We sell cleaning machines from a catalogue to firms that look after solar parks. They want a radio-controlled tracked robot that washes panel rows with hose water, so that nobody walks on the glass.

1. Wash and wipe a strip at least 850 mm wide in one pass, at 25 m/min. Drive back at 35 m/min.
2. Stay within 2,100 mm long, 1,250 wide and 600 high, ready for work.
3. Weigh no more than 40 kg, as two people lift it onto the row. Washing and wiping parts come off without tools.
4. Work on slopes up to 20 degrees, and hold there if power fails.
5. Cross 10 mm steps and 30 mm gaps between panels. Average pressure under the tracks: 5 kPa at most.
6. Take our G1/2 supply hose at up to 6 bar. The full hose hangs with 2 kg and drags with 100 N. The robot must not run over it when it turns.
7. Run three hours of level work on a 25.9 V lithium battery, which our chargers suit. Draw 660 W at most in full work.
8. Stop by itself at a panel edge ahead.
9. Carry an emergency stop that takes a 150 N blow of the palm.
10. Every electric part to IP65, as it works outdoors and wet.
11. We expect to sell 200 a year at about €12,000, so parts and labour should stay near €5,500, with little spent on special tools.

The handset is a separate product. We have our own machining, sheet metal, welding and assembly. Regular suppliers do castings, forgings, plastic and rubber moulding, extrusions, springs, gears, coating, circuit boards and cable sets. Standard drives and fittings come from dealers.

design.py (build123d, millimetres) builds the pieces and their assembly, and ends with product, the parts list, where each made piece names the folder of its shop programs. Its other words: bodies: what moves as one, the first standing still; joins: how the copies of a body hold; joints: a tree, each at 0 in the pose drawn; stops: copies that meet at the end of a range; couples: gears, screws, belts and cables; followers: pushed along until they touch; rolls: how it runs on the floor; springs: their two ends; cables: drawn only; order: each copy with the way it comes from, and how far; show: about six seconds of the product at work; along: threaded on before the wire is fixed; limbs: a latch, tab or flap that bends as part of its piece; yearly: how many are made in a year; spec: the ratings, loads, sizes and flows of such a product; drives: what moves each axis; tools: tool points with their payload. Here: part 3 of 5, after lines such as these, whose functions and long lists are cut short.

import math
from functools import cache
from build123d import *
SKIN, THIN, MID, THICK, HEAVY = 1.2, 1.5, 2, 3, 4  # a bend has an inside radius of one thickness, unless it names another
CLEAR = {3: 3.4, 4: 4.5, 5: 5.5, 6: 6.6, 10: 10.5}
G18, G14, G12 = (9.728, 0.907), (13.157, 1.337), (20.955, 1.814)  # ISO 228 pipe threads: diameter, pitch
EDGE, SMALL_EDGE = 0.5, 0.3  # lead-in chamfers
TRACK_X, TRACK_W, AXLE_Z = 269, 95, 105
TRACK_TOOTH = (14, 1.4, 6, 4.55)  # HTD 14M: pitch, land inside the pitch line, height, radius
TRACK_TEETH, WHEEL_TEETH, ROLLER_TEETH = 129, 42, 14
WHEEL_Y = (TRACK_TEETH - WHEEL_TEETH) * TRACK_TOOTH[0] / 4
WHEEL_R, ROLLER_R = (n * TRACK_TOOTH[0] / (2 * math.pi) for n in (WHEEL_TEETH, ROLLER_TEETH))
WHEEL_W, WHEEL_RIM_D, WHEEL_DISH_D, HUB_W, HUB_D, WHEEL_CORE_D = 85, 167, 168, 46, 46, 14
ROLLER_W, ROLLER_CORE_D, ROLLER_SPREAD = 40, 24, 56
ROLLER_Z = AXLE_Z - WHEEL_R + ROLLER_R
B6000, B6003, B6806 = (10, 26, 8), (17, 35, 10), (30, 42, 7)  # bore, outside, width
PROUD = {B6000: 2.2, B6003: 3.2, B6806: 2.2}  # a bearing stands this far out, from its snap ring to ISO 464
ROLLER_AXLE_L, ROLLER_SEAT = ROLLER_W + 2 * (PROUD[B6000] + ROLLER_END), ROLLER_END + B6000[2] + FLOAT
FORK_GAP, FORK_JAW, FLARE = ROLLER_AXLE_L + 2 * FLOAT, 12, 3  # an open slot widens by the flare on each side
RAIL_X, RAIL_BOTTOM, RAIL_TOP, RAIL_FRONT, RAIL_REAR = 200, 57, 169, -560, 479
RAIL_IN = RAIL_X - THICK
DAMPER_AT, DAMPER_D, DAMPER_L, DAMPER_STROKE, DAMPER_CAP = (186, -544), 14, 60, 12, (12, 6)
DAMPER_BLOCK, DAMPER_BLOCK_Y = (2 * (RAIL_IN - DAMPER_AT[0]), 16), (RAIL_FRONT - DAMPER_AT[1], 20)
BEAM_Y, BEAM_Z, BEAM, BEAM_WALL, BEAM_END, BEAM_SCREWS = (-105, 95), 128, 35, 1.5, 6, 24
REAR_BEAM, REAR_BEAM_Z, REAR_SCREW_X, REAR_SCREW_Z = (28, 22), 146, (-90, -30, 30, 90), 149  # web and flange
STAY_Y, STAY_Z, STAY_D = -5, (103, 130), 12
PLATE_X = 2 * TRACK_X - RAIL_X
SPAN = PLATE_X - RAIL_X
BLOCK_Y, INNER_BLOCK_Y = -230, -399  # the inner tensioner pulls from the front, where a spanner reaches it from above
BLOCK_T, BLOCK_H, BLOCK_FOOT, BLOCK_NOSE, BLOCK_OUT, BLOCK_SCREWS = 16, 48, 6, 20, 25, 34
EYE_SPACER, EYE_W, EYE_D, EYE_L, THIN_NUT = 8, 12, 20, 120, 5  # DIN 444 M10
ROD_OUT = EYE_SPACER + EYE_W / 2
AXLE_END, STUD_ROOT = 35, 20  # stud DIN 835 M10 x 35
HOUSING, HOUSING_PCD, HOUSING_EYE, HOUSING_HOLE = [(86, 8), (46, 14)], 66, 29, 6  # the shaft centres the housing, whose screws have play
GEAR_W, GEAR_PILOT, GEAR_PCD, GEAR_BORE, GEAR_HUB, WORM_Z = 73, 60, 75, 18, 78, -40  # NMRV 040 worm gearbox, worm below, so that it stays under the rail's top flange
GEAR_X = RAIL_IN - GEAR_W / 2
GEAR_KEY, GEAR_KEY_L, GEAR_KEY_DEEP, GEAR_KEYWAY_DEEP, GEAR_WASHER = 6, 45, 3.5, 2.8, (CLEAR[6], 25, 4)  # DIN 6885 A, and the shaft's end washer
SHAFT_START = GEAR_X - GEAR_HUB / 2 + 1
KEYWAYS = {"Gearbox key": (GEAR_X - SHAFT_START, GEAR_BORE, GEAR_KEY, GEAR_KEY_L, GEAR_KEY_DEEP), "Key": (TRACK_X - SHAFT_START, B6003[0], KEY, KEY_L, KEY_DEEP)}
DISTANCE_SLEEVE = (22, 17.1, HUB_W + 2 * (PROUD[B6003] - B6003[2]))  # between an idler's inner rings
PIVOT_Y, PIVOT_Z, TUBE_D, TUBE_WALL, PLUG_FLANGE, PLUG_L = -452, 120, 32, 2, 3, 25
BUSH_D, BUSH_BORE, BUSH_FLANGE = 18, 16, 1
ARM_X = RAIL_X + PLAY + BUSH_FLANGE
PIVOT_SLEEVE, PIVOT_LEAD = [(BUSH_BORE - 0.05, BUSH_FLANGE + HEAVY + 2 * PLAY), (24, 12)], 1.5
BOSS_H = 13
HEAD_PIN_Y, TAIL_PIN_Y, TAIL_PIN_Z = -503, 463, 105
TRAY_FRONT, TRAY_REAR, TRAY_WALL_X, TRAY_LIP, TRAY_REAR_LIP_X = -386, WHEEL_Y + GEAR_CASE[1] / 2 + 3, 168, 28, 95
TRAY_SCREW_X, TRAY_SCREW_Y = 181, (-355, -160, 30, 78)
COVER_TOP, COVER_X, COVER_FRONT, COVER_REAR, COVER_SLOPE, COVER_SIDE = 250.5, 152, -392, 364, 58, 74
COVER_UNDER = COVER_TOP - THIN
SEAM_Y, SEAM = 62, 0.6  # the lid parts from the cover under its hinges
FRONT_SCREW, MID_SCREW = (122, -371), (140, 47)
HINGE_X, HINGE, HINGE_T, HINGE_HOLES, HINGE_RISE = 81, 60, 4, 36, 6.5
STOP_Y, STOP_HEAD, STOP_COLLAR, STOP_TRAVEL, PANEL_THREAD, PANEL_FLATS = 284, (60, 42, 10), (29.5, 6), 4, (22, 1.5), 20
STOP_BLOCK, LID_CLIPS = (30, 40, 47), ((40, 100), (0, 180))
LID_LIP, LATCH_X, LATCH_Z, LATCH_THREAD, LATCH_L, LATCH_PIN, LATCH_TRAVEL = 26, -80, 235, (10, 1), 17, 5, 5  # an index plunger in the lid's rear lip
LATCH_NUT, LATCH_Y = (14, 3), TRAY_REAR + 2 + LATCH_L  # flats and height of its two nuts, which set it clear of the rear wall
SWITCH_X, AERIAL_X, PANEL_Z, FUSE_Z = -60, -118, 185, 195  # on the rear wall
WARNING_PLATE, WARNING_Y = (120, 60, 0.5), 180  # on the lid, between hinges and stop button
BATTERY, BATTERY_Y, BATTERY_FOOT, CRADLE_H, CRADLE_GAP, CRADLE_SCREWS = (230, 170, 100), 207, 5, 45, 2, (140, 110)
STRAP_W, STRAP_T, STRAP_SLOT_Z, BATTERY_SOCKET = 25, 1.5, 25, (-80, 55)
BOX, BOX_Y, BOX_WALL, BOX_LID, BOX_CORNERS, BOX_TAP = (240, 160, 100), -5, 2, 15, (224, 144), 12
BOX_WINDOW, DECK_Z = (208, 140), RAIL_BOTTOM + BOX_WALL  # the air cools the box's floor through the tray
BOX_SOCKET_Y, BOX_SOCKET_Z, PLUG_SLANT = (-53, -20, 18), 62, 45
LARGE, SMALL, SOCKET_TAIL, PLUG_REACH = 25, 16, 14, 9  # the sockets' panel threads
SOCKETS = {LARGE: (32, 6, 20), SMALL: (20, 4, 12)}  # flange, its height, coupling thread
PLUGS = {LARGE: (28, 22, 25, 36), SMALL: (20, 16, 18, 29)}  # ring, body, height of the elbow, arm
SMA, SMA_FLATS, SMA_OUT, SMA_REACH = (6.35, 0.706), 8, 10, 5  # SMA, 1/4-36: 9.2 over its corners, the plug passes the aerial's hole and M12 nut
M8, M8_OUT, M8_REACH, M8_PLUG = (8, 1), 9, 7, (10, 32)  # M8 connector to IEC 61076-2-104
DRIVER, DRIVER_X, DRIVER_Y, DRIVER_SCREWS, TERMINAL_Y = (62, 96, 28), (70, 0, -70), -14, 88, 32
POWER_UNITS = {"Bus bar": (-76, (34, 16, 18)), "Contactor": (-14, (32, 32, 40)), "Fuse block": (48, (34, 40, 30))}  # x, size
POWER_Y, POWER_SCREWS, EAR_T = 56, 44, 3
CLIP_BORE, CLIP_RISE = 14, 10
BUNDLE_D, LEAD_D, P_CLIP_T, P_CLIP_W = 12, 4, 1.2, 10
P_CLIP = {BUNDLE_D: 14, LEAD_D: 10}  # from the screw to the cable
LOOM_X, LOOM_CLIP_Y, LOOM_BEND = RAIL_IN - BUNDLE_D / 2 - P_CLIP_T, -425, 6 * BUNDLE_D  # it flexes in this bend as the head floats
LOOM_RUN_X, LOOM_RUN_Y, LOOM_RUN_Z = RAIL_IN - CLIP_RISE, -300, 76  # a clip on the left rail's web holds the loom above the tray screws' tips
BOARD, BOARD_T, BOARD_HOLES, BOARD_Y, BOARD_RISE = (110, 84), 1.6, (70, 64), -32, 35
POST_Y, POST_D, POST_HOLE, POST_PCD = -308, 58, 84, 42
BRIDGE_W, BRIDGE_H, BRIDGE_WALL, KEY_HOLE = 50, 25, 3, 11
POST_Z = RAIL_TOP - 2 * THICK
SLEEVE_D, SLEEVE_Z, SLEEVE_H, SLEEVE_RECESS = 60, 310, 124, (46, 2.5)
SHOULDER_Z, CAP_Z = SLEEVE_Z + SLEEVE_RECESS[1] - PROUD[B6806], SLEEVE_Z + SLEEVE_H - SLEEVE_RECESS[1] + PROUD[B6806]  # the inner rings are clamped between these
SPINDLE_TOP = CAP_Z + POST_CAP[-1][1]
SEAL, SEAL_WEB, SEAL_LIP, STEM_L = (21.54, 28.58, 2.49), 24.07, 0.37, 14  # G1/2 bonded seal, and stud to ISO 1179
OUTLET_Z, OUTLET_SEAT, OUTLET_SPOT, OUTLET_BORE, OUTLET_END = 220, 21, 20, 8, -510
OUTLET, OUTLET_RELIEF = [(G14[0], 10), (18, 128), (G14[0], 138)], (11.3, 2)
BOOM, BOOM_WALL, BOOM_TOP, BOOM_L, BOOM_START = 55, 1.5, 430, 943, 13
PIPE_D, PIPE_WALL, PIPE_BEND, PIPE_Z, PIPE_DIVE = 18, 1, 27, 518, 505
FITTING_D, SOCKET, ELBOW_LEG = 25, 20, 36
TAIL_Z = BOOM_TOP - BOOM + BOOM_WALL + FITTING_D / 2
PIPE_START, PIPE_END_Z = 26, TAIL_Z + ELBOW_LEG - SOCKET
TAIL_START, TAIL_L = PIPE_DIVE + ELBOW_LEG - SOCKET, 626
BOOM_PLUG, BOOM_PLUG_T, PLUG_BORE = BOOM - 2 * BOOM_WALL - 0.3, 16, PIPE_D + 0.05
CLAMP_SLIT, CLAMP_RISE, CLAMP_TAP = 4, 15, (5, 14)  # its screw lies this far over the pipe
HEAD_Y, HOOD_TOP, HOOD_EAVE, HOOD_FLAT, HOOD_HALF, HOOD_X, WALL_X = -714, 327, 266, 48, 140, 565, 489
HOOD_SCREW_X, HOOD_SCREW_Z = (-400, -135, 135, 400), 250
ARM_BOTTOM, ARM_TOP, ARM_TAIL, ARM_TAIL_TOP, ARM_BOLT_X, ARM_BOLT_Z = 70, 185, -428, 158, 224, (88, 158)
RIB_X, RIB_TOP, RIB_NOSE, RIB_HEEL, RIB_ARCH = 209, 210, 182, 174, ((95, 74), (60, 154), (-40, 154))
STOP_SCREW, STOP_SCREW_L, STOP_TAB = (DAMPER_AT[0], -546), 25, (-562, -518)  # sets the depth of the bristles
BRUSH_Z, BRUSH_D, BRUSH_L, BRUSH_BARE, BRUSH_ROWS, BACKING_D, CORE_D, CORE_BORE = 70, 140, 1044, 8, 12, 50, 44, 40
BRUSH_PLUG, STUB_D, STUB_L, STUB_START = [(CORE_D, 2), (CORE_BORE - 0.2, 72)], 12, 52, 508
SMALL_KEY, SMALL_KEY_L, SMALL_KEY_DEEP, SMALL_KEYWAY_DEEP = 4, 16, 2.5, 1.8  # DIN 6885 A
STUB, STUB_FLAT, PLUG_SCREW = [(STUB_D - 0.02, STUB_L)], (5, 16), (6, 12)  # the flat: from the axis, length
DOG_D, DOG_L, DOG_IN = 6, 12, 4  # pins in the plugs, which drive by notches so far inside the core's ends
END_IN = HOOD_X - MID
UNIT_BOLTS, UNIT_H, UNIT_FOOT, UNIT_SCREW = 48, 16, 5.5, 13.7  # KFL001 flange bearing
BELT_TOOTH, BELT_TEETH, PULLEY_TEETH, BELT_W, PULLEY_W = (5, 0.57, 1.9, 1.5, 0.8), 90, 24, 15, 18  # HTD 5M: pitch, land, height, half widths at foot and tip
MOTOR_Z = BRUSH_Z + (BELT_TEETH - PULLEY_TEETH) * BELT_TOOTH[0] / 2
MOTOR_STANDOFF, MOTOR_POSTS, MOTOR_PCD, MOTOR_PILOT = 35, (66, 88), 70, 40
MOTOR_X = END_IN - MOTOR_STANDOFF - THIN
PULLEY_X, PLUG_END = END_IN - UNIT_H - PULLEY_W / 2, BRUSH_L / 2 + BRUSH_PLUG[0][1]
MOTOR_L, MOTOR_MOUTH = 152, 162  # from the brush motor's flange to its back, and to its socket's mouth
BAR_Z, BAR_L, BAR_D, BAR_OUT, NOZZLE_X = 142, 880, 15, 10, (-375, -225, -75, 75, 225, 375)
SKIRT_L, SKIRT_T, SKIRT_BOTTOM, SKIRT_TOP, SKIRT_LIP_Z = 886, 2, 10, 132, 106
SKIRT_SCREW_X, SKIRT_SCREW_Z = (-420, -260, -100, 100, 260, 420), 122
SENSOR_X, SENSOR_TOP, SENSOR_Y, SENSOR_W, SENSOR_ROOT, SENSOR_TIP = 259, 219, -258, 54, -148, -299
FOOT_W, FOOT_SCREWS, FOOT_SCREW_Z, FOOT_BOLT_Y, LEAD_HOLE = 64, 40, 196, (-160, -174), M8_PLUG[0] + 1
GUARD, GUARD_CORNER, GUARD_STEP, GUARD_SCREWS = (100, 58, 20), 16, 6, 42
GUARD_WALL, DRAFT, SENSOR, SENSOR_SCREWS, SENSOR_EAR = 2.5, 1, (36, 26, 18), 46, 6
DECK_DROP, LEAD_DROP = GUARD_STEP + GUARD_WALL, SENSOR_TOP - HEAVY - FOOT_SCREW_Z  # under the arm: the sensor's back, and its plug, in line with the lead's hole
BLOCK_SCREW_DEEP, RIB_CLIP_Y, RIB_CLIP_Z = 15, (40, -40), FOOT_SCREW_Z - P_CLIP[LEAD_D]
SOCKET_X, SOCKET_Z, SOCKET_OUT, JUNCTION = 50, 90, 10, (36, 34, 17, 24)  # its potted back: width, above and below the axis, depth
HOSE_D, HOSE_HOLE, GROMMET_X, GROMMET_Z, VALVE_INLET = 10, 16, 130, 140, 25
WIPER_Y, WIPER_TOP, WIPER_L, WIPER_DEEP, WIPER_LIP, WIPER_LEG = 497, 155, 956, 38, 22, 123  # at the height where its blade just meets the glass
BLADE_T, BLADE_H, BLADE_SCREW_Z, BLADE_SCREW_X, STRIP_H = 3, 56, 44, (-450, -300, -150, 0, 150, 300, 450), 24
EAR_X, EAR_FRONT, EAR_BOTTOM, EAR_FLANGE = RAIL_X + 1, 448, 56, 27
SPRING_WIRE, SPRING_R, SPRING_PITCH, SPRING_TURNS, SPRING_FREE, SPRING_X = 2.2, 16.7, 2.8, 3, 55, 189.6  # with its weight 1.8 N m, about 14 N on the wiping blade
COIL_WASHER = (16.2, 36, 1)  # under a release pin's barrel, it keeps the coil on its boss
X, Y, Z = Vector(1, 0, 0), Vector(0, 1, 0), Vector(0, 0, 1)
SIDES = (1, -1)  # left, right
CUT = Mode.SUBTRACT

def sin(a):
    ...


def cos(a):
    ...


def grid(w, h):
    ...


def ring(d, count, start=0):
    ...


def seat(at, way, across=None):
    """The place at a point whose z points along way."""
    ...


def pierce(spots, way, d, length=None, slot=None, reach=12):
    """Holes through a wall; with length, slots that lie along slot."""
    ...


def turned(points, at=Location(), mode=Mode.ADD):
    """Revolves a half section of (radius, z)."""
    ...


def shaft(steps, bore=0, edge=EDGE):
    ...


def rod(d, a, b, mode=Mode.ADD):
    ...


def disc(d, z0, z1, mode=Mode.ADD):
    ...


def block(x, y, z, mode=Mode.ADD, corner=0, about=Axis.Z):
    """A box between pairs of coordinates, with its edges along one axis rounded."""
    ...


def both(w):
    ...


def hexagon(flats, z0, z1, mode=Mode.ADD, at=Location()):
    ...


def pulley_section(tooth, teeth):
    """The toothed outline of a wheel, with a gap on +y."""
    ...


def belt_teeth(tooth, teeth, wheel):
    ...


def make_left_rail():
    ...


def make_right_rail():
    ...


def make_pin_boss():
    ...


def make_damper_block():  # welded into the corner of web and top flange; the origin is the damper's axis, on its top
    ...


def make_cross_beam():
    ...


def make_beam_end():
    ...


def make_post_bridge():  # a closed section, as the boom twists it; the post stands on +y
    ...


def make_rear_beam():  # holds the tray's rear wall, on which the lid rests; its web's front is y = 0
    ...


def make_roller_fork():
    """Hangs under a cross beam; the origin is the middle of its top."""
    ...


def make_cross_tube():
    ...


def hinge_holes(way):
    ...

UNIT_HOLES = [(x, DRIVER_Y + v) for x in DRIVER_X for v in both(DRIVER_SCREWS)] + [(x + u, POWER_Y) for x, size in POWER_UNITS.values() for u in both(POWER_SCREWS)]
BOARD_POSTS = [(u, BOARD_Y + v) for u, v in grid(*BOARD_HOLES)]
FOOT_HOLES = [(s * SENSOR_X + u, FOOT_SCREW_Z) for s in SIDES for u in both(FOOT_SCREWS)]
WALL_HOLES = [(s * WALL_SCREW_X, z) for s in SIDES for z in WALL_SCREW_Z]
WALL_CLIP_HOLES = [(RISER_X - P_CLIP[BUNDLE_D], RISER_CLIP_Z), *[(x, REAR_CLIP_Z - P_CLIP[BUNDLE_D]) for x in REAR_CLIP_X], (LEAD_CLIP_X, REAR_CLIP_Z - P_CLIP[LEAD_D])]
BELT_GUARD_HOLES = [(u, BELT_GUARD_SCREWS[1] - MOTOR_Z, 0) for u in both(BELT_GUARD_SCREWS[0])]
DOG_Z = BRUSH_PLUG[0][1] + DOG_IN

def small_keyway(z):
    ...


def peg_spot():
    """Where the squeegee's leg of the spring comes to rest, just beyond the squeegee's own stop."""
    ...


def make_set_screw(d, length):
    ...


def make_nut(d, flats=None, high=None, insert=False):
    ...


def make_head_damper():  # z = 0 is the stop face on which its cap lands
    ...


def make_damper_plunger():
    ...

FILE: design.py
def make_control_box():
    w, l, h = BOX
    with BuildPart() as part:
        block(both(w), both(l), (0, h - BOX_LID), corner=6)
        block(both(w - 2 * BOX_WALL), both(l - 2 * BOX_WALL), (BOX_WALL, h), CUT, 4)
        for u, v in grid(*BOX_CORNERS):
            rod(13, (u, v, 1), (u, v, h - BOX_LID))
            rod(4, (u, v, h - BOX_LID), (u, v, h - BOX_LID - BOX_TAP), CUT)
            rod(5, (u, v, 0), (u, v, BOX_TAP), CUT)
        pierce([(u, v, 0) for u, v in UNIT_HOLES + BOARD_POSTS], Z, 3.2)
        for x, first in zip(both(w), (SMA[0], SMALL)):
            for y, size in zip(BOX_SOCKET_Y, (first, LARGE, LARGE)):
                pierce([(x, y, BOX_SOCKET_Z)], X, size + 0.2, reach=3 * BOX_WALL)
    return part.part


def make_box_lid():
    w, l, h = BOX
    with BuildPart() as part:
        block(both(w), both(l), (0, BOX_LID), corner=6)
        block(both(w - 2 * BOX_WALL), both(l - 2 * BOX_WALL), (0, BOX_LID - BOX_WALL), CUT, 4)
        for u, v in grid(*BOX_CORNERS):
            rod(13, (u, v, 0), (u, v, BOX_LID))
            rod(CLEAR[4], (u, v, 0), (u, v, BOX_LID), CUT)
            rod(8, (u, v, BOX_LID - 5), (u, v, BOX_LID), CUT)
    return part.part


def socket_mouth(size, z):
    """The coupling thread round a keyed insert, from z down."""
    r, low = SOCKETS[size][2] / 2, z - PLUG_REACH - EDGE
    turned([(0.7 * r, low), (r, low), (r, z), (0.7 * r, z)], mode=CUT)
    block((0.7 * r - 1.5, 0.8 * r), both(2), (low, z), CUT)


@cache
def make_socket(size):  # z = 0 is the panel's face
    collar, high, coupling = SOCKETS[size]
    with BuildPart() as part:
        disc(size, -SOCKET_TAIL, 0)
        disc(collar, 0, high)
        socket_mouth(size, high)
    return part.part

@cache
def make_plug(size):  # z = 0 is its socket's mouth, and the cable leaves along x
    (grip, body, elbow, arm), r = PLUGS[size], SOCKETS[size][2] / 2
    with BuildPart() as part:
        turned([(0, 0), (0.7 * r + 0.1, 0), (0.7 * r + 0.1, -PLUG_REACH), (r, -PLUG_REACH), (r, 0), (grip / 2, 0), (grip / 2, elbow - body / 2 - 2), (body / 2, elbow - body / 2 - 1),
                (body / 2, elbow + body / 2 - 1), (body / 2 - 1, elbow + body / 2), (0, elbow + body / 2)])
        block((0.7 * r - 1.3, 0.8 * r), both(1.8), (-PLUG_REACH, 0))
        turned([(0, 0), (body / 2 - 1.5, 0), (body / 2 - 1.5, arm - 6), (body / 3, arm), (0, arm)], seat((0, 0, elbow), X))
    return part.part


def make_driver():  # its terminal strip lies at the rear, clear of the board
    w, l, h = DRIVER
    with BuildPart() as part:
        block(both(w), both(l), (0, EAR_T), corner=2)
        block(both(w - 2), both(l - 20), (EAR_T, h - 8))
        block(both(w - 6), (TERMINAL_Y - 6, TERMINAL_Y + 6), (h - 8, h))
        pierce([(0, v, 0) for v in both(DRIVER_SCREWS)], Z, CLEAR[3], reach=2 * EAR_T)
    return part.part


def make_power_unit(w, l, h):  # contactor, bus bar, fuse block or fuse holder on its two ears
    with BuildPart() as part:
        block(both(POWER_SCREWS + 9), both(12), (0, EAR_T), corner=3)
        block(both(w), both(l), (0, h), corner=2)
        pierce([(u, 0, 0) for u in both(POWER_SCREWS)], Z, CLEAR[3], reach=2 * EAR_T)
    return part.part


def make_swivel_stem():
    """z = 0 is the face that seats on the bonded seal."""
    with BuildPart() as part:
        turned([(0, -STEM_L), (G12[0] / 2, -STEM_L), (G12[0] / 2, 0), (15, 0), (15, 29), (14, 30), (8, 30), (8, 42), (10, 42), (10, 46), (8, 46), (8, 58), (0, 58)])
        hexagon(32, 0, 14)
        disc(11, -STEM_L, 58, CUT)
    return part.part


STEM_Z = SPINDLE_TOP + SEAL[2]


def make_swivel_elbow():
    z, end = PIPE_Z - STEM_Z, PIPE_START + SOCKET
    with BuildPart() as part:
        disc(FITTING_D + 1, 30.1, z)
        add(Pos(0, 0, z) * Solid.make_sphere((FITTING_D + 1.2) / 2))
        rod(FITTING_D, (0, 0, z), (0, end, z))
        turned([(0, 30), (8.05, 30), (8.05, 41.9), (10.3, 41.9), (10.3, 46.1), (8.05, 46.1), (8.05, 58.2), (5.5, 58.2), (5.5, z + 6), (0, z + 6)], mode=CUT)
        rod(12, (0, 0, z), (0, end, z), CUT)
        rod(PIPE_D, (0, PIPE_START, z), (0, end, z), CUT)
    return part.part


def make_boom_elbow():
    with BuildPart() as part:
        block(both(FITTING_D + 0.4), both(FITTING_D + 0.4), (-FITTING_D / 2, FITTING_D / 2 + 0.2), corner=3)
        for way in (Y, Z):
            rod(FITTING_D - 1, (0, 0, 0), way * ELBOW_LEG)
        for way, d in ((Y, 13), (Z, 14)):
            rod(d, way * -7.5, way * ELBOW_LEG, CUT)
            rod(PIPE_D - 0.04, way * (ELBOW_LEG - SOCKET), way * ELBOW_LEG, CUT)
    return part.part


def make_hose_inlet():
    """z = 0 is the pipe's end."""
    with BuildPart() as part:
        disc(22, -12, 0)
        hexagon(24, -2, 12)
        disc(PIPE_D, -12, 0, CUT)
        disc(14, 0, 1, CUT)
        disc(G12[0], 1, 12, CUT)  # G1/2 for the supply hose
    return part.part


def make_hose_coupling():
    length = POST_Y - OUTLET_SEAT + OUTLET[0][1] - OUTLET[1][1] - OUTLET_END
    with BuildPart() as part:
        shaft([(PIPE_D, length - 5), (PIPE_D + 1.5, length)])
        hexagon(19, 0, 12)
        disc(G14[0], 0, 11, CUT)
        disc(OUTLET_BORE, 0, length, CUT)
        disc(HOSE_D + 0.2, length - 22, length, CUT)
    return part.part


def make_roller_brush():
    """Spiral rows of bristles, wound on the core along z; the core's notched ends stay bare."""
    r, tufts = BRUSH_D / 2, BRUSH_L - 2 * BRUSH_BARE
    row = [(BACKING_D / 2, -6), (r, -5), (r, 5), (BACKING_D / 2, 6)]
    with BuildSketch() as rows:
        Polygon(*[(d * cos(a), d * sin(a)) for k in range(BRUSH_ROWS) for d, u in row for a in [(k + 0.5) * 360 / BRUSH_ROWS + u]], align=None)
        offset(amount=-0.8, kind=Kind.INTERSECTION)
    with BuildPart() as part:
        add(Pos(0, 0, -tufts / 2) * Solid.extrude_linear_with_rotation(rows.face(), (0, 0, 0), (0, 0, tufts), 90))
        disc(BACKING_D + 0.4, -tufts / 2 - EDGE, tufts / 2 + EDGE)
        disc(CORE_D, -BRUSH_L / 2, BRUSH_L / 2, CUT)
    return part.part


def make_brush_core():  # the tube that carries the bristles from bearing to bearing
    with BuildPart() as part:
        disc(CORE_D, -BRUSH_L / 2, BRUSH_L / 2)
        disc(CORE_BORE, -BRUSH_L / 2, BRUSH_L / 2, CUT)
        for way in (X, Y):  # two notches take a plug's pins, and its set screw lies in a third
            pierce([(0, 0, z) for z in both(BRUSH_L)], way, CLEAR[DOG_D], 2 * DOG_IN + CLEAR[DOG_D], Z, reach=BACKING_D)
    return part.part


def make_flange_bearing():  # z = 0 is its seat
    with BuildPart() as part:
        with BuildSketch():
            SlotCenterToCenter(UNIT_BOLTS, 15)
            Polygon((UNIT_BOLTS / 2 + 3, 6.8), (8, 17), (-8, 17), (-UNIT_BOLTS / 2 - 3, 6.8), (-UNIT_BOLTS / 2 - 3, -6.8), (-8, -17), (8, -17), (UNIT_BOLTS / 2 + 3, -6.8), align=None)
        extrude(amount=UNIT_FOOT)
        disc(35, 0, 11.5)
        disc(18.1, 0, 12, CUT)
        disc(22.2, 3.9, 7.1, CUT)
        pierce([(u, 0, 0) for u in both(UNIT_BOLTS)], Z, 7)
    return part.part


def make_flange_bearing_insert():
    with BuildPart() as part:
        turned([(STUB_D / 2, 0.8), (9, 0.8), (9, 4), (11, 4), (11, 7), (9, 7), (9, UNIT_H), (STUB_D / 2, UNIT_H)])
        rod(3, (0, 0, UNIT_SCREW), (10, 0, UNIT_SCREW), CUT)
    return part.part


def make_brush_motor():
    """Planetary head, motor and its socket; z = 0 is the flange's face."""
    with BuildPart() as part:
        block(both(60), both(60), (-12, 0), corner=5)
        disc(MOTOR_PILOT, 0, THIN)
        disc(58, -56, -12)
        block(both(57), both(57), (-MOTOR_L, -56), corner=9)
        add(seat((0, 0, SOCKETS[LARGE][1] - MOTOR_MOUTH), -Z, -X) * make_socket(LARGE))
        disc(STUB_D + 0.1, -30, 3, CUT)
        disc(40, -24.1, -15.9, CUT)
        for u, v in ring(MOTOR_PCD, 4, 45):
            rod(5, (u, v, 0), (u, v, -10), CUT)
    return part.part


def make_brush_motor_shaft():
    with BuildPart() as part:
        disc(STUB_D - 0.02, -29, 26)
        disc(38, -24, -16)
        small_keyway(PULLEY_X - MOTOR_X)
    return part.part


def make_pulley():  # one flange each, on opposite sides of the belt
    with BuildPart() as part:
        extrude(pulley_section(BELT_TOOTH, PULLEY_TEETH), amount=PULLEY_W / 2, both=True)
        disc(42, -PULLEY_W / 2, 1.25 - PULLEY_W / 2)
        disc(STUB_D, -PULLEY_W, PULLEY_W, CUT)
        block((0, STUB_D / 2 + SMALL_KEYWAY_DEEP), both(SMALL_KEY), both(PULLEY_W), CUT)
        rod(4, (0, 0, 0), (21, 0, 0), CUT)
    return part.part


def make_brush_belt():
    with BuildPart() as part:
        with BuildSketch():
            SlotCenterToCenter(MOTOR_Z - BRUSH_Z, PULLEY_TEETH * BELT_TOOTH[0] / math.pi + 2 * 1.17)
            Polygon(*belt_teeth(BELT_TOOTH, BELT_TEETH, PULLEY_TEETH), align=None, mode=CUT)
        extrude(amount=BELT_W / 2, both=True)
    return part.part


def make_nozzle():
    """A flood jet: its slit throws a flat fan toward -y, and is aimed by turning the tip."""
    with BuildPart() as part:
        disc(G18[0], -7, 0)
        hexagon(13, 0, 6)
        disc(10, 6, 17)
        disc(5, -7, 6, CUT)
        disc(1.5, 6, 11, CUT)
        block(both(10), (-5, 1.2), (10, 13), CUT)
    return part.part


VALVE_SOCKET, SENSOR_SOCKET = seat((10, 32, 45), X), seat((0, SENSOR[1] / 2, DECK_DROP - LEAD_DROP), Y)


def m8_socket(at):
    turned([(0, 0), (M8[0] / 2, 0), (M8[0] / 2, M8_OUT), (0, M8_OUT)], at)


def make_lead_plug():  # z = 0 is its socket's end
    r, end = M8_PLUG[0] / 2, M8_PLUG[1] - M8_REACH
    with BuildPart() as part:
        turned([(0, 0), (M8[0] / 2, 0), (M8[0] / 2, -M8_REACH), (r, -M8_REACH), (r, 3), (r - EDGE, 3), (r - EDGE, end - 9), (3, end), (0, end)])
    return part.part


def make_water_valve():  # its inlet lies along the wall, away from the brush
    with BuildPart() as part:
        disc(G18[0], -7, 0)
        hexagon(14, 0, 8)
        block(both(26), (-12, 14), (8, 42), corner=3)
        rod(28, (0, 14, 25), (0, 48, 25))
        block(both(20), (22, 42), (36, 52), corner=2)
        m8_socket(VALVE_SOCKET)
        rod(19, (-13, 0, VALVE_INLET), (-31, 0, VALVE_INLET))
        disc(6.4, -7, VALVE_INLET + 4, CUT)
        rod(6, (0, 0, VALVE_INLET), (-31, 0, VALVE_INLET), CUT)
        rod(HOSE_D + 0.2, (-15, 0, VALVE_INLET), (-31, 0, VALVE_INLET), CUT)
    return part.part


def make_bar_plug():
    return make_set_screw(G18[0], 8)


def make_edge_sensor():  # a flat case that looks down, with its socket in the side toward the hood; z = 0 is its back
    w, l, h = SENSOR
    with BuildPart() as part:
        block(both(w), both(l), (-h, 0), corner=3)
        block(both(SENSOR_SCREWS + 10), both(10), (-SENSOR_EAR, 0), corner=3)
        disc(16, -h - 1, -h)
        pierce([(u, 0, 0) for u in both(SENSOR_SCREWS)], Z, 3.2, reach=2 * SENSOR_EAR)
        m8_socket(SENSOR_SOCKET)
    return part.part


def make_head_socket():  # fitted from inside; its four leads are potted into its back, and each ends in a plug
    w, above, below, deep = JUNCTION
    with BuildPart() as part:
        block(both(w), (-above, below), (-THIN - deep, -THIN), corner=5)
        disc(LARGE, -THIN, SOCKET_OUT)
        socket_mouth(LARGE, SOCKET_OUT)
    return part.part


@cache
def make_p_clip(d):  # its screw stands at the origin, and its loop lies toward x
    r = d / 2 + P_CLIP_T
    with BuildPart() as part:
        with BuildSketch(Plane.XZ):
            Polygon((-P_CLIP_W / 2, 0), (P_CLIP[d], 0), (P_CLIP[d], 2 * P_CLIP_T), (-P_CLIP_W / 2, 2 * P_CLIP_T), align=None)
            with Locations((P_CLIP[d], r)):
                Circle(r)
                Circle(d / 2, mode=CUT)
        extrude(amount=P_CLIP_W / 2, both=True)
        pierce([(0, 0, 0)], Z, 4.4)
    return part.part


def make_cable_clip():  # its loop lies about x
    with BuildPart() as part:
        block(both(12), both(20), (0, 2), corner=2)
        rod(CLIP_BORE + 3, (-5, 0, CLIP_RISE), (5, 0, CLIP_RISE))
        rod(CLIP_BORE, (-5, 0, CLIP_RISE), (5, 0, CLIP_RISE), CUT)
        block(both(12), both(1), (CLIP_RISE, 2 * CLIP_RISE), CUT)
    return part.part


def make_grommet(bore, hole, grip):
    r = hole / 2
    with BuildPart() as part:
        turned([(bore / 2, -grip - 2.5), (r, -grip - 2.5), (r * 1.15, -grip - 0.6), (r * 1.15, -grip), (r, -grip), (r, 0), (r + 2, 0), (r + 2, 2), (bore / 2, 2)])
    return part.part


# ---------------------------------------------------------------- places; the left side's copies come first


def sided(x, spots, out=1, turn=0):
    """Places at +x and -x for each (y, z); their z points outward, or inward."""
    return [seat((s * x, y, z), X * s * out) * Rot(Z=turn) for s in SIDES for y, z in spots]


def faces(away, spots, out=1):
    """The same on both faces of each track unit, away from its middle: outer face first."""
    return [seat((s * (TRACK_X + e * away), y, z), X * s * e * out) for s in SIDES for e in SIDES for y, z in spots]


def blocks(away, heights, out=1):
    """The same at the outer and the inner tension block."""
    return [seat((s * (TRACK_X + e * away), y, z), X * s * e * out) for s in SIDES for e, y in zip(SIDES, (BLOCK_Y, INNER_BLOCK_Y)) for z in heights]


def box_socket(side, k, rear, up):
    """On the box's side wall; its key turns the plug's cable toward the rear or the front, up or down."""
    return seat((side * BOX[0] / 2, BOX_Y + BOX_SOCKET_Y[k], RAIL_BOTTOM + BOX_SOCKET_Z), X * side, Vector(0, rear * cos(PLUG_SLANT), up * sin(PLUG_SLANT)))


def upright(spots, z, way=1):
    return [seat((x, y, z), Z * way) for x, y in spots]


def across(spots, y, way):
    return [seat((x, y, z), Y * way) for x, z in spots]


def mirrored(x, y):
    return [(x, y), (-x, y)]


def mesh_turn(y):
    """How far a road roller at y stands turned, to mesh with the track."""
    pitch = TRACK_TOOTH[0]
    return math.degrees(((WHEEL_Y - y) % pitch - pitch / 2) / ROLLER_R)


HEAD, DECK_AT, BOOM_AT = Pos(0, HEAD_Y, 0), Pos(0, BOX_Y, DECK_Z), Pos(0, POST_Y, 0)
FRONT_Y, REAR_Y = HEAD_Y - HOOD_HALF, HEAD_Y + HOOD_HALF
HALF_TOOTH = 180 / WHEEL_TEETH
DRIVE, IDLER, PIVOT, BRUSH = [(WHEEL_Y, AXLE_Z)], [(-WHEEL_Y, AXLE_Z)], [(PIVOT_Y, PIVOT_Z)], [(HEAD_Y, BRUSH_Z)]
ROLLERS = [(y + u, ROLLER_Z) for y in BEAM_Y for u in both(2 * ROLLER_SPREAD)]
STAYS = [(STAY_Y, z) for z in STAY_Z]
BLOCK_BOLTS = [AXLE_Z + v for v in both(BLOCK_SCREWS)]
TENSION_NUTS = [[(BLOCK_Y - BLOCK_T / 2, -1), (INNER_BLOCK_Y - BLOCK_T / 2, -1)], [(BLOCK_Y + BLOCK_T / 2, 1), (INNER_BLOCK_Y - BLOCK_T / 2 - THIN_NUT, -1)]]  # setting nuts, lock nuts
REAR_BOLTS = [(x, REAR_SCREW_Z) for x in REAR_SCREW_X]
FACE = SPAN / 2 + THICK
TRAY_BOLTS = [(s * TRAY_SCREW_X, y) for s in SIDES for y in TRAY_SCREW_Y]
CRADLE_BOLTS = [(u, BATTERY_Y + v) for u, v in grid(*CRADLE_SCREWS)]
HINGE_BOLTS = hinge_holes(-1) + hinge_holes(1)
HOOD_BOLTS = [(x, HOOD_SCREW_Z) for x in HOOD_SCREW_X]
ARM_BOLTS = [(s * ARM_BOLT_X, z) for s in SIDES for z in ARM_BOLT_Z]
SKIRT_BOLTS = [(x, SKIRT_SCREW_Z) for x in SKIRT_SCREW_X]
BLADE_BOLTS = [(x, BLADE_SCREW_Z) for x in BLADE_SCREW_X]
SENSOR_BOLTS = [(s * SENSOR_X, HEAD_Y + y) for s in SIDES for y in FOOT_BOLT_Y]
SENSORS = mirrored(SENSOR_X, HEAD_Y + SENSOR_Y)
FOOT_TOP = SENSOR_TOP - HEAVY
SENSORS_AT, VALVE_AT = upright(SENSORS, FOOT_TOP - DECK_DROP), seat((0, FRONT_Y + SKIN, BAR_Z), Y, -X)
UNIT_STUDS = [(HEAD_Y, BRUSH_Z + v) for v in both(UNIT_BOLTS)]
MOTOR_SPOTS = [(HEAD_Y + u, MOTOR_Z + v) for u, v in grid(*MOTOR_POSTS)]
PINS = [(HEAD_PIN_Y, PIVOT_Z), (TAIL_PIN_Y, TAIL_PIN_Z)]
PIN_SEATS = [seat((s * (RAIL_IN - t), y, z), X * s) for s in SIDES for (y, z), t in zip(PINS, (0, COIL_WASHER[2]))]
BATTERY_Z = RAIL_BOTTOM + THIN
BATTERY_TOP = BATTERY_Z + BATTERY_FOOT + BATTERY[2]
BOX_TOP = RAIL_BOTTOM + BOX[2]
BOX_SOCKETS = {"Drive": (LARGE, [box_socket(1, 2, 1, -1), box_socket(-1, 2, 1, -1), box_socket(1, 1, -1, -1)]),  # left track, right track, head
               "Power": (LARGE, [box_socket(-1, 1, 1, 1)]), "Stop": (SMALL, [box_socket(1, 0, 1, 1)])}
SMA_AT = box_socket(-1, 0, 1, 1)
SWITCH_AT, AERIAL_AT = across([(SWITCH_X, PANEL_Z), (AERIAL_X, FUSE_Z)], TRAY_REAR, 1)
STOP_AT, LATCH_AT, SOCKET_AT = Pos(0, STOP_Y, COVER_TOP), seat((LATCH_X, LATCH_Y, LATCH_Z), Y), seat((SOCKET_X, REAR_Y, SOCKET_Z), Y)
MOTOR_AT, PLATE_AT = seat((-MOTOR_X, HEAD_Y, MOTOR_Z), -X, -Y), seat((-MOTOR_X - THIN, HEAD_Y, MOTOR_Z), X)
BRUSH_PLUGS, DAMPERS = sided(PLUG_END, BRUSH, -1, 180), mirrored(*DAMPER_AT)
ROLLER_BEARINGS = [seat((s * TRACK_X + e * (ROLLER_W / 2 + PROUD[B6000]), y, z), X * -e) for s in SIDES for y, z in ROLLERS for e in SIDES]
POST_BEARINGS = [seat((0, POST_Y, SLEEVE_Z + SLEEVE_H / 2 + e * (SLEEVE_H / 2 - SLEEVE_RECESS[1] + PROUD[B6806])), Z * -e) for e in (-1, 1)]
OUTLET_Y = POST_Y - OUTLET_SEAT + OUTLET[0][1]
PULLEYS = [seat((-PULLEY_X, HEAD_Y, z), X * -s, -Y) for z, s in zip((MOTOR_Z, BRUSH_Z), SIDES)]
KEY_FOOT = STUB_D / 2 - SMALL_KEY_DEEP
FUSE_BOLTS = [(x, FUSE_Z) for x in both(POWER_SCREWS)]
BEAM_TOP, BEAM_CLIP_X = BEAM_Z + BEAM / 2, 134
LOOM_CLIP = [(LOOM_X - P_CLIP[BUNDLE_D], LOOM_CLIP_Y)]
RIB_CLIPS = [(HEAD_Y + y, RIB_CLIP_Z) for y in RIB_CLIP_Y]
WALL_CLIPS = [seat((x, REAR_Y - THIN, z), -Y, Z if k else X) for k, (x, z) in enumerate(WALL_CLIP_HOLES)]

AT = {
    # frame
    "Left rail": [Pos(RAIL_X, 0, 0)],
    "Right rail": [Pos(-RAIL_X, 0, 0)],
    "Cross beam": [seat((0, y, BEAM_Z), X) for y in BEAM_Y],
    "Beam end": sided(PLATE_X - BEAM_END, [(y, BEAM_Z) for y in BEAM_Y]),
    "Post bridge": [seat((0, POST_Y, POST_Z - BRIDGE_H / 2), X)],
    "Rear beam": [Pos(0, TRAY_REAR, REAR_BEAM_Z)],
    "Pin boss": sided(RAIL_IN - BOSS_H, PINS),
    "Damper block": upright(DAMPERS, RAIL_TOP - THICK),
    "Head damper": upright(DAMPERS, RAIL_TOP - DAMPER_CAP[1]),
    "Damper plunger": upright(DAMPERS, RAIL_TOP - DAMPER_CAP[1]),
    "Damper nut": upright(DAMPERS, RAIL_TOP - THICK - DAMPER_BLOCK[1], -1),
    "Roller fork": [Pos(s * TRACK_X, y, BEAM_Z - BEAM / 2) for s in SIDES for y in BEAM_Y],
    "Cross tube": [seat((0, PIVOT_Y, PIVOT_Z), X)],
    "Tube plug": sided(RAIL_IN, PIVOT, -1),
    "Tray": [Pos(0, 0, RAIL_BOTTOM)],
    "Tray nut": upright(TRAY_BOLTS, RAIL_BOTTOM + THICK),
    "Tray screw": upright(TRAY_BOLTS, RAIL_BOTTOM - THIN, -1),
    "Rear beam nut": across(REAR_BOLTS, TRAY_REAR - THIN, -1),
    "Rear beam screw": across(REAR_BOLTS, TRAY_REAR + THIN, 1),
    "Pin barrel": PIN_SEATS,
    "Release pin": PIN_SEATS,
    # track drives
    "Track motor": [Pos(s * GEAR_X, WHEEL_Y, AXLE_Z) for s in SIDES],
    "Worm wheel": sided(GEAR_X, DRIVE, turn=HALF_TOOTH),
    "Track motor screw": sided(RAIL_X, [(WHEEL_Y + u, AXLE_Z + v) for u, v in ring(GEAR_PCD, 4, 45)]),
    "Drive shaft": sided(SHAFT_START, DRIVE, turn=HALF_TOOTH),
    **{name: [at * Pos(d / 2 - deep, 0, z) for at in sided(SHAFT_START, DRIVE, turn=HALF_TOOTH)] for name, (z, d, w, length, deep) in KEYWAYS.items()},
    "Drive wheel": sided(TRACK_X, DRIVE, turn=HALF_TOOTH),
    "Wheel spacer": sided(TRACK_X + HUB_W / 2, DRIVE),
    "Gearbox washer": sided(GEAR_X - GEAR_HUB / 2, DRIVE, -1),
    "Shaft washer": sided(PLATE_X, DRIVE),
    "Shaft screw": sided(GEAR_X - GEAR_HUB / 2 - GEAR_WASHER[2], DRIVE, -1) + sided(PLATE_X + 2, DRIVE),
    "Bearing housing": sided(PLATE_X, DRIVE, -1),
    "Drive bearing outer": sided(PLATE_X, DRIVE, -1),
    "Drive bearing inner": sided(PLATE_X, DRIVE, -1),
    "Housing screw": sided(PLATE_X + THICK, [(WHEEL_Y + u, AXLE_Z + v) for u, v in ring(HOUSING_PCD, 4)]),
    # idlers, rollers and tracks
    "Idler wheel": [seat((s * TRACK_X, -WHEEL_Y, AXLE_Z), X) for s in SIDES],
    "Idler bearing outer": faces(HUB_W / 2 + PROUD[B6003], IDLER, -1),
    "Idler bearing inner": faces(HUB_W / 2 + PROUD[B6003], IDLER, -1),
    "Idler axle": sided(RAIL_X, IDLER),
    "Axle stud": faces(SPAN / 2 - STUD_ROOT, IDLER),
    "Idler spacer": faces(SPAN / 2, IDLER, -1),
    "Distance sleeve": sided(TRACK_X - DISTANCE_SLEEVE[2] / 2, IDLER),
    "Eye sleeve": faces(FACE, IDLER),
    "Eye bolt": [at * Rot(Z=180 * (k % 2)) for k, at in enumerate(faces(FACE + ROD_OUT, IDLER))],
    "Axle nut": faces(FACE + EYE_SPACER + EYE_W, IDLER),
    "Tension block": [at * Plane((0, 0, 0), Y, X).location for at in blocks(FACE, [AXLE_Z])],
    "Block screw": blocks(FACE + BLOCK_FOOT, BLOCK_BOLTS),
    "Block nut": blocks(SPAN / 2, BLOCK_BOLTS, -1),
    "Tension nut": [seat((s * (TRACK_X + e * (FACE + ROD_OUT)), y, AXLE_Z), Y * w, Z) for nuts in TENSION_NUTS for s in SIDES for e, (y, w) in zip(SIDES, nuts)],
    "Road roller": [seat((s * TRACK_X, y, z), X) * Rot(Z=mesh_turn(y)) for s in SIDES for y, z in ROLLERS],
    "Roller bearing outer": ROLLER_BEARINGS,
    "Roller bearing inner": ROLLER_BEARINGS,
    "Roller axle": [seat((s * TRACK_X - ROLLER_AXLE_L / 2, y, z), X) for s in SIDES for y, z in ROLLERS],
    "Roller screw": [seat((s * TRACK_X + e * (FORK_GAP / 2 + THICK), y, z), X * e) for s in SIDES for y, z in ROLLERS for e in SIDES],
    "Track": [seat((s * TRACK_X, 0, AXLE_Z), X) for s in SIDES],
    "Stay": sided(RAIL_X, STAYS),
    "Stay screw": faces(FACE, STAYS),
    "Left side plate": [Pos(PLATE_X, 0, AXLE_Z)],
    "Right side plate": [Pos(-PLATE_X, 0, AXLE_Z)],
    "Side plate screw": sided(PLATE_X + THICK, [(y + u, BEAM_Z + v) for y in BEAM_Y for u, v in grid(BEAM_SCREWS, BEAM_SCREWS)]),
    # electrics
    "Control box": [Pos(0, BOX_Y, RAIL_BOTTOM)],
    "Box screw": upright([(u, BOX_Y + v) for u, v in grid(*BOX_CORNERS)], RAIL_BOTTOM - THIN, -1),
    "Box lid": [Pos(0, BOX_Y, BOX_TOP - BOX_LID)],
    "Box lid screw": upright([(u, BOX_Y + v) for u, v in grid(*BOX_CORNERS)], BOX_TOP - 5),
    **{f"{name} socket": places for name, (size, places) in BOX_SOCKETS.items()},
    **{f"{name} plug": [at * Pos(0, 0, SOCKETS[size][1]) for at in places] for name, (size, places) in BOX_SOCKETS.items()},
    **{name: [at * Pos(0, 0, -BOX_WALL) * Rot(X=180) for size, places in BOX_SOCKETS.values() if size == d for at in places] for name, d in (("Socket nut", LARGE), ("Small socket nut", SMALL))},
    "Aerial socket": [SMA_AT],
    "Aerial socket nut": [SMA_AT * Pos(0, 0, -BOX_WALL) * Rot(X=180)],
    "Aerial plug": [SMA_AT * Pos(0, 0, SMA_OUT)],
    "Motor driver": [DECK_AT * Pos(x, DRIVER_Y) for x in DRIVER_X],
    **{name: [DECK_AT * Pos(x, POWER_Y)] for name, (x, size) in POWER_UNITS.items()},
    "Unit screw": [DECK_AT * seat((u, v, -BOX_WALL), -Z) for u, v in UNIT_HOLES + BOARD_POSTS],
    "Unit nut": [DECK_AT * Pos(u, v, EAR_T) for u, v in UNIT_HOLES],
    "Board standoff": [DECK_AT * Pos(u, v) for u, v in BOARD_POSTS],
    "Control board": [DECK_AT * Pos(0, BOARD_Y, BOARD_RISE)],
    "Board screw": [DECK_AT * Pos(u, v, BOARD_RISE + BOARD_T) for u, v in BOARD_POSTS],
    "Stop button body": [STOP_AT],
    "Stop button head": [STOP_AT],
    "Stop button contacts": [STOP_AT],
    "Main switch body": [SWITCH_AT],
    "Main switch knob": [SWITCH_AT],
    "Main switch contacts": [SWITCH_AT * Rot(Z=180)],
    "Contact block screw": [at * seat((PANEL_THREAD[0] / 2 + 3, 0, -BLOCK_SCREW_DEEP), X) for at in (STOP_AT, SWITCH_AT * Rot(Z=180))],
    "Panel nut": [at * Pos(0, 0, -THIN) * Rot(X=180) for at in (STOP_AT, SWITCH_AT)],
    "Fuse holder": across([(0, FUSE_Z)], TRAY_REAR - THIN, -1),
    "Fuse holder screw": across(FUSE_BOLTS, TRAY_REAR, 1),
    "Fuse holder nut": across(FUSE_BOLTS, TRAY_REAR - THIN - EAR_T, -1),
    "Aerial": [AERIAL_AT],
    "Aerial nut": [AERIAL_AT * Pos(0, 0, -THIN) * Rot(X=180)],
    "Battery cradle": [Pos(0, BATTERY_Y, RAIL_BOTTOM)],
    "Cradle nut": upright(CRADLE_BOLTS, RAIL_BOTTOM - THIN, -1),

    "Cradle screw": upright(CRADLE_BOLTS, BATTERY_Z),
    "Battery": [Pos(0, BATTERY_Y, BATTERY_Z)],
    "Battery plug": [Pos(BATTERY_SOCKET[0], BATTERY_Y + BATTERY_SOCKET[1], BATTERY_TOP)],
    "Battery strap": [Pos(0, BATTERY_Y, RAIL_BOTTOM)],
    "Cable clip": [seat((RAIL_IN, LOOM_RUN_Y, LOOM_RUN_Z), -X, Y)] + [seat((s * BEAM_CLIP_X, BEAM_Y[1], BEAM_TOP), Z, Y) for s in SIDES]
                  + [seat((x, y, COVER_UNDER), -Z, way) for (x, y), way in zip(LID_CLIPS, (X, Y))],
    # screwed clips: on the left rail, then on the head's ribs, then on its rear wall
    "Loom clip": upright(LOOM_CLIP, RAIL_BOTTOM + THICK) + [seat((RIB_X, y, z), -X, -Z) for y, z in RIB_CLIPS] + WALL_CLIPS[:-1],
    "Lead clip": [seat((x, y, z), X * s, Z) for x, s in ((RIB_X + MID, 1), (-RIB_X, 1), (-RIB_X - MID, -1)) for y, z in RIB_CLIPS] + WALL_CLIPS[-1:],
    "Clip screw": upright(LOOM_CLIP, RAIL_BOTTOM, -1) + sided(RIB_X - 2 * P_CLIP_T, RIB_CLIPS, -1) + across(WALL_CLIP_HOLES, REAR_Y, 1),
    "Clip nut": upright(LOOM_CLIP, RAIL_BOTTOM + THICK + 2 * P_CLIP_T) + sided(RIB_X + MID + 2 * P_CLIP_T, RIB_CLIPS) + [at * Pos(0, 0, 2 * P_CLIP_T) for at in WALL_CLIPS],
    # cover and lid
    "Front cover": [Pos(0, 0, COVER_UNDER)],
    "Lid": [Pos(0, 0, COVER_UNDER)],
    "Warning plate": [Pos(0, WARNING_Y, COVER_TOP)],
    "Cover standoff": upright(mirrored(*MID_SCREW), RAIL_TOP),
    "Cover standoff screw": upright(mirrored(*MID_SCREW), RAIL_TOP - THICK, -1),
    "Cover nut": upright(mirrored(*FRONT_SCREW), COVER_UNDER - THIN, -1),
    "Cover screw": upright(mirrored(*FRONT_SCREW) + mirrored(*MID_SCREW), COVER_TOP),
    "Fixed leaf": upright(mirrored(HINGE_X, SEAM_Y), COVER_TOP + HINGE_RISE),
    "Lid leaf": upright(mirrored(HINGE_X, SEAM_Y), COVER_TOP + HINGE_RISE),
    "Hinge screw": upright(HINGE_BOLTS, COVER_TOP + HINGE_T),
    "Hinge nut": upright(HINGE_BOLTS, COVER_UNDER, -1),
    "Latch body": [LATCH_AT],
    "Latch knob": [LATCH_AT],
    "Latch nut": across([(LATCH_X, LATCH_Z)], COVER_REAR, 1) + across([(LATCH_X, LATCH_Z)], COVER_REAR - THIN, -1),
    # post, boom and water
    "Post": [BOOM_AT * Pos(0, 0, POST_Z)],
    "Post screw": upright([(u, POST_Y + v) for u, v in ring(POST_PCD, 4, 45)], POST_Z - BRIDGE_WALL, -1),
    "Outlet pipe": [seat((0, OUTLET_Y, OUTLET_Z), -Y)],
    "Hose coupling": [seat((0, OUTLET_Y - OUTLET[1][1], OUTLET_Z), -Y)],
    "Sleeve": [BOOM_AT * Pos(0, 0, SLEEVE_Z)],
    "Boom bearing outer": POST_BEARINGS,
    "Boom bearing inner": POST_BEARINGS,
    "Distance tube": [BOOM_AT * Pos(0, 0, SHOULDER_Z + B6806[2])],
    "Post seal": [BOOM_AT * Pos(0, 0, SPINDLE_TOP)],
    "Post seal lip": [BOOM_AT * Pos(0, 0, SPINDLE_TOP)],
    "Post cap": [BOOM_AT * Pos(0, 0, CAP_Z)],
    "Swivel stem": [BOOM_AT * Pos(0, 0, STEM_Z)],
    "Swivel elbow": [BOOM_AT * Pos(0, 0, STEM_Z)],
    "Boom": [BOOM_AT * Pos(0, 0, BOOM_TOP)],
    "Boom pipe": [BOOM_AT * Pos(0, PIPE_START, PIPE_Z)],
    "Boom elbow": [BOOM_AT * Pos(0, PIPE_DIVE, TAIL_Z)],
    "Tail pipe": [BOOM_AT * seat((0, TAIL_START, TAIL_Z), Y)],
    "Hose inlet": [BOOM_AT * seat((0, TAIL_START + TAIL_L, TAIL_Z), Y)],
    "Boom plug": [BOOM_AT * seat((0, BOOM_L - BOOM_PLUG_T / 2, BOOM_TOP - BOOM / 2), Y, -X)],
    "Boom plug screw": [BOOM_AT * seat((-BOOM / 2, BOOM_L - BOOM_PLUG_T / 2, TAIL_Z + CLAMP_RISE), -X)],
    # brush head
    "Hood": [HEAD],
    "Front wall": [Pos(0, FRONT_Y, 0)],
    "Rear wall": [Pos(0, REAR_Y, 0)],
    "Left head rib": [HEAD * Pos(RIB_X, 0, 0)],
    "Right head rib": [HEAD * Pos(-RIB_X, 0, 0)],
    "Left end cover": [HEAD * Pos(END_IN, 0, 0)],
    "Right end cover": [HEAD * Pos(-END_IN, 0, 0)],
    "Edge strip": [HEAD * Pos(s * (HOOD_X + BLADE_T / 2), 0, 0) for s in SIDES],
    "Wall screw": across(WALL_HOLES, FRONT_Y, -1) + across(WALL_HOLES, REAR_Y, 1),
    "Wall nut": across(WALL_HOLES, FRONT_Y + SKIN + MID, 1) + across(WALL_HOLES, REAR_Y - THIN - MID, -1),
    "Foot screw": across(FOOT_HOLES, FRONT_Y - HEAVY, -1),
    "Hood screw": across(HOOD_BOLTS, REAR_Y, 1),
    "Hood nut": across(HOOD_BOLTS, REAR_Y - THIN - SKIN, -1),
    "Rib nut": across(FOOT_HOLES, FRONT_Y + 2 * SKIN + MID, 1),
    "Left head arm": [Pos(ARM_X, PIVOT_Y, PIVOT_Z)],
    "Right head arm": [Pos(-ARM_X, PIVOT_Y, PIVOT_Z)],
    "Arm screw": across(ARM_BOLTS, REAR_Y + HEAVY, 1),
    "Arm nut": across(ARM_BOLTS, REAR_Y - THIN - MID, -1),
    "Pivot bush": sided(ARM_X - BUSH_FLANGE, PIVOT),
    "Pivot sleeve": sided(RAIL_X, PIVOT),
    "Pivot screw": sided(RAIL_X + PIVOT_SLEEVE[-1][1], PIVOT),
    "Depth screw": upright(mirrored(*STOP_SCREW), RAIL_TOP + STOP_SCREW_L),
    "Depth nut": upright(mirrored(*STOP_SCREW), ARM_TOP - HEAVY, -1),
    "Depth lock nut": upright(mirrored(*STOP_SCREW), ARM_TOP),
    "Roller brush": [seat((0, HEAD_Y, BRUSH_Z), X)],
    "Brush core": [seat((0, HEAD_Y, BRUSH_Z), X)],
    "Brush plug": BRUSH_PLUGS,
    "Brush shaft": sided(STUB_START, BRUSH, turn=180),
    "Drive pin": [at * seat((0, s * CORE_D / 2, DOG_Z), Y * -s) for at in BRUSH_PLUGS for s in SIDES],
    "Plug screw": [at * seat((STUB_FLAT[0] + PLUG_SCREW[1], 0, DOG_Z), X) for at in BRUSH_PLUGS],
    "Plug spacer": [seat((-PLUG_END, HEAD_Y, BRUSH_Z), -X)],
    "Flange bearing": sided(END_IN, BRUSH, -1, 90),
    "Flange bearing insert": [seat((s * END_IN, HEAD_Y, BRUSH_Z), X * -s, -Y) for s in SIDES],
    "Insert screw": [seat((s * (END_IN - UNIT_SCREW), HEAD_Y - STUB_D / 2 - 3, BRUSH_Z), -Y) for s in SIDES],
    "Bearing stud": sided(HOOD_X, UNIT_STUDS, -1),
    "Bearing nut": sided(END_IN - UNIT_FOOT, UNIT_STUDS, -1),
    "Brush motor": [MOTOR_AT],
    "Brush motor shaft": [MOTOR_AT],
    "Motor plug": [MOTOR_AT * seat((0, 0, -MOTOR_MOUTH), -Z, -X)],
    "Motor plate": [PLATE_AT],
    "Belt guard": [PLATE_AT * Pos(0, 0, THIN)],
    "Belt guard nut": [PLATE_AT * seat(p, -Z) for p in BELT_GUARD_HOLES],
    "Belt guard screw": [PLATE_AT * Pos(u, v, THIN + SKIN) for u, v, w in BELT_GUARD_HOLES],
    "Brush motor screw": [MOTOR_AT * Pos(u, v, THIN) for u, v in ring(MOTOR_PCD, 4, 45)],
    "Motor standoff": [seat((-END_IN, y, z), X) for y, z in MOTOR_SPOTS],
    "Motor standoff screw": [seat((x, y, z), X * w) for x, w in ((-MOTOR_X, 1), (-HOOD_X, -1)) for y, z in MOTOR_SPOTS],
    "Pulley": PULLEYS,
    "Pulley key": [at * Pos(KEY_FOOT, 0, 0) for at in PULLEYS],
    "Pulley screw": [at * seat((KEY_FOOT + SMALL_KEY + 8, 0, 0), X) for at in PULLEYS],
    "Brush belt": [seat((-PULLEY_X, HEAD_Y, (MOTOR_Z + BRUSH_Z) / 2), X, Z)],
    "Spray bar": [seat((0, FRONT_Y - BAR_OUT, BAR_Z), X)],
    "Bar plug": sided(BAR_L / 2, [(FRONT_Y - BAR_OUT, BAR_Z)]),
    "Nozzle": [seat((x, FRONT_Y + SKIN, BAR_Z), Y, -X) for x in NOZZLE_X],
    "Water valve": [VALVE_AT],
    "Hose grommet": [seat((GROMMET_X, REAR_Y, GROMMET_Z), Y)],
    "Head socket": [SOCKET_AT],
    "Head socket nut": [SOCKET_AT],
    "Head plug": [SOCKET_AT * Pos(0, 0, SOCKET_OUT)],
    "Skirt": [Pos(0, FRONT_Y, 0)],
    "Skirt strip": [Pos(0, FRONT_Y - SKIRT_T, 0)],
    "Skirt screw": across(SKIRT_BOLTS, FRONT_Y - SKIRT_T - THIN, -1),
    "Skirt nut": across(SKIRT_BOLTS, FRONT_Y + SKIN, 1),
    "Sensor foot": upright(mirrored(SENSOR_X, FRONT_Y), FOOT_TOP),
    "Lead grommet": across(mirrored(SENSOR_X, FOOT_SCREW_Z), FRONT_Y - HEAVY, -1),
    "Sensor arm": upright(SENSORS, FOOT_TOP),
    "Sensor arm screw": upright(SENSOR_BOLTS, SENSOR_TOP),
    "Sensor arm nut": upright(SENSOR_BOLTS, FOOT_TOP - HEAVY, -1),
    "Sensor guard": upright(SENSORS, FOOT_TOP),
    "Guard screw": upright([(x + u, y + v) for x, y in SENSORS for u, v in grid(GUARD_SCREWS, GUARD_SCREWS)], SENSOR_TOP),
    "Edge sensor": SENSORS_AT,
    "Sensor screw": [at * seat((u, 0, -SENSOR_EAR), -Z) for at in SENSORS_AT for u in both(SENSOR_SCREWS)],
    "Lead plug": [at * Pos(0, 0, M8_OUT) for at in (*[at * SENSOR_SOCKET for at in SENSORS_AT], VALVE_AT * VALVE_SOCKET)],
    # squeegee
    "Squeegee rail": [Pos(0, WIPER_Y, WIPER_TOP)],
    "Left squeegee ear": [Pos(EAR_X, TAIL_PIN_Y, TAIL_PIN_Z)],
    "Right squeegee ear": [Pos(-EAR_X, TAIL_PIN_Y, TAIL_PIN_Z)],
    "Squeegee spring": [seat((s * SPRING_X, TAIL_PIN_Y, TAIL_PIN_Z), X) for s in SIDES],
    "Spring peg": sided(RAIL_X, [peg_spot()], -1),
    "Coil washer": sided(RAIL_IN - BOSS_H, PINS[1:], -1),
    "Blade": [Pos(0, WIPER_Y + WIPER_DEEP + BLADE_T, 0)],
    "Blade strip": [Pos(0, WIPER_Y + WIPER_DEEP + BLADE_T + THIN, 0)],
    "Blade screw": across(BLADE_BOLTS, WIPER_Y + WIPER_DEEP + BLADE_T + THIN, 1),
    "Blade nut": across(BLADE_BOLTS, WIPER_Y + WIPER_DEEP - THIN, -1),
}


def placed(name, piece):
    return [at * piece for at in AT[name]]


if __name__ == "__main__":
    assembly = Compound(children=[
        *placed("Left rail", make_left_rail()),  # Left rail
        *placed("Right rail", make_right_rail()),  # Right rail
        *placed("Cross beam", make_cross_beam()),  # Cross beam
        *placed("Beam end", make_beam_end()),  # Beam end
        *placed("Post bridge", make_post_bridge()),  # Post bridge
        *placed("Rear beam", make_rear_beam()),  # Rear beam
        *placed("Pin boss", make_pin_boss()),  # Pin boss
        *placed("Damper block", make_damper_block()),  # Damper block
        *placed("Head damper", make_head_damper()),  # Head damper
        *placed("Damper plunger", make_damper_plunger()),  # Damper plunger
        *placed("Damper nut", make_nut(DAMPER_D, 17, THIN_NUT)),  # Damper nut
        *placed("Roller fork", make_roller_fork()),  # Roller fork
        *placed("Cross tube", make_cross_tube()),  # Cross tube
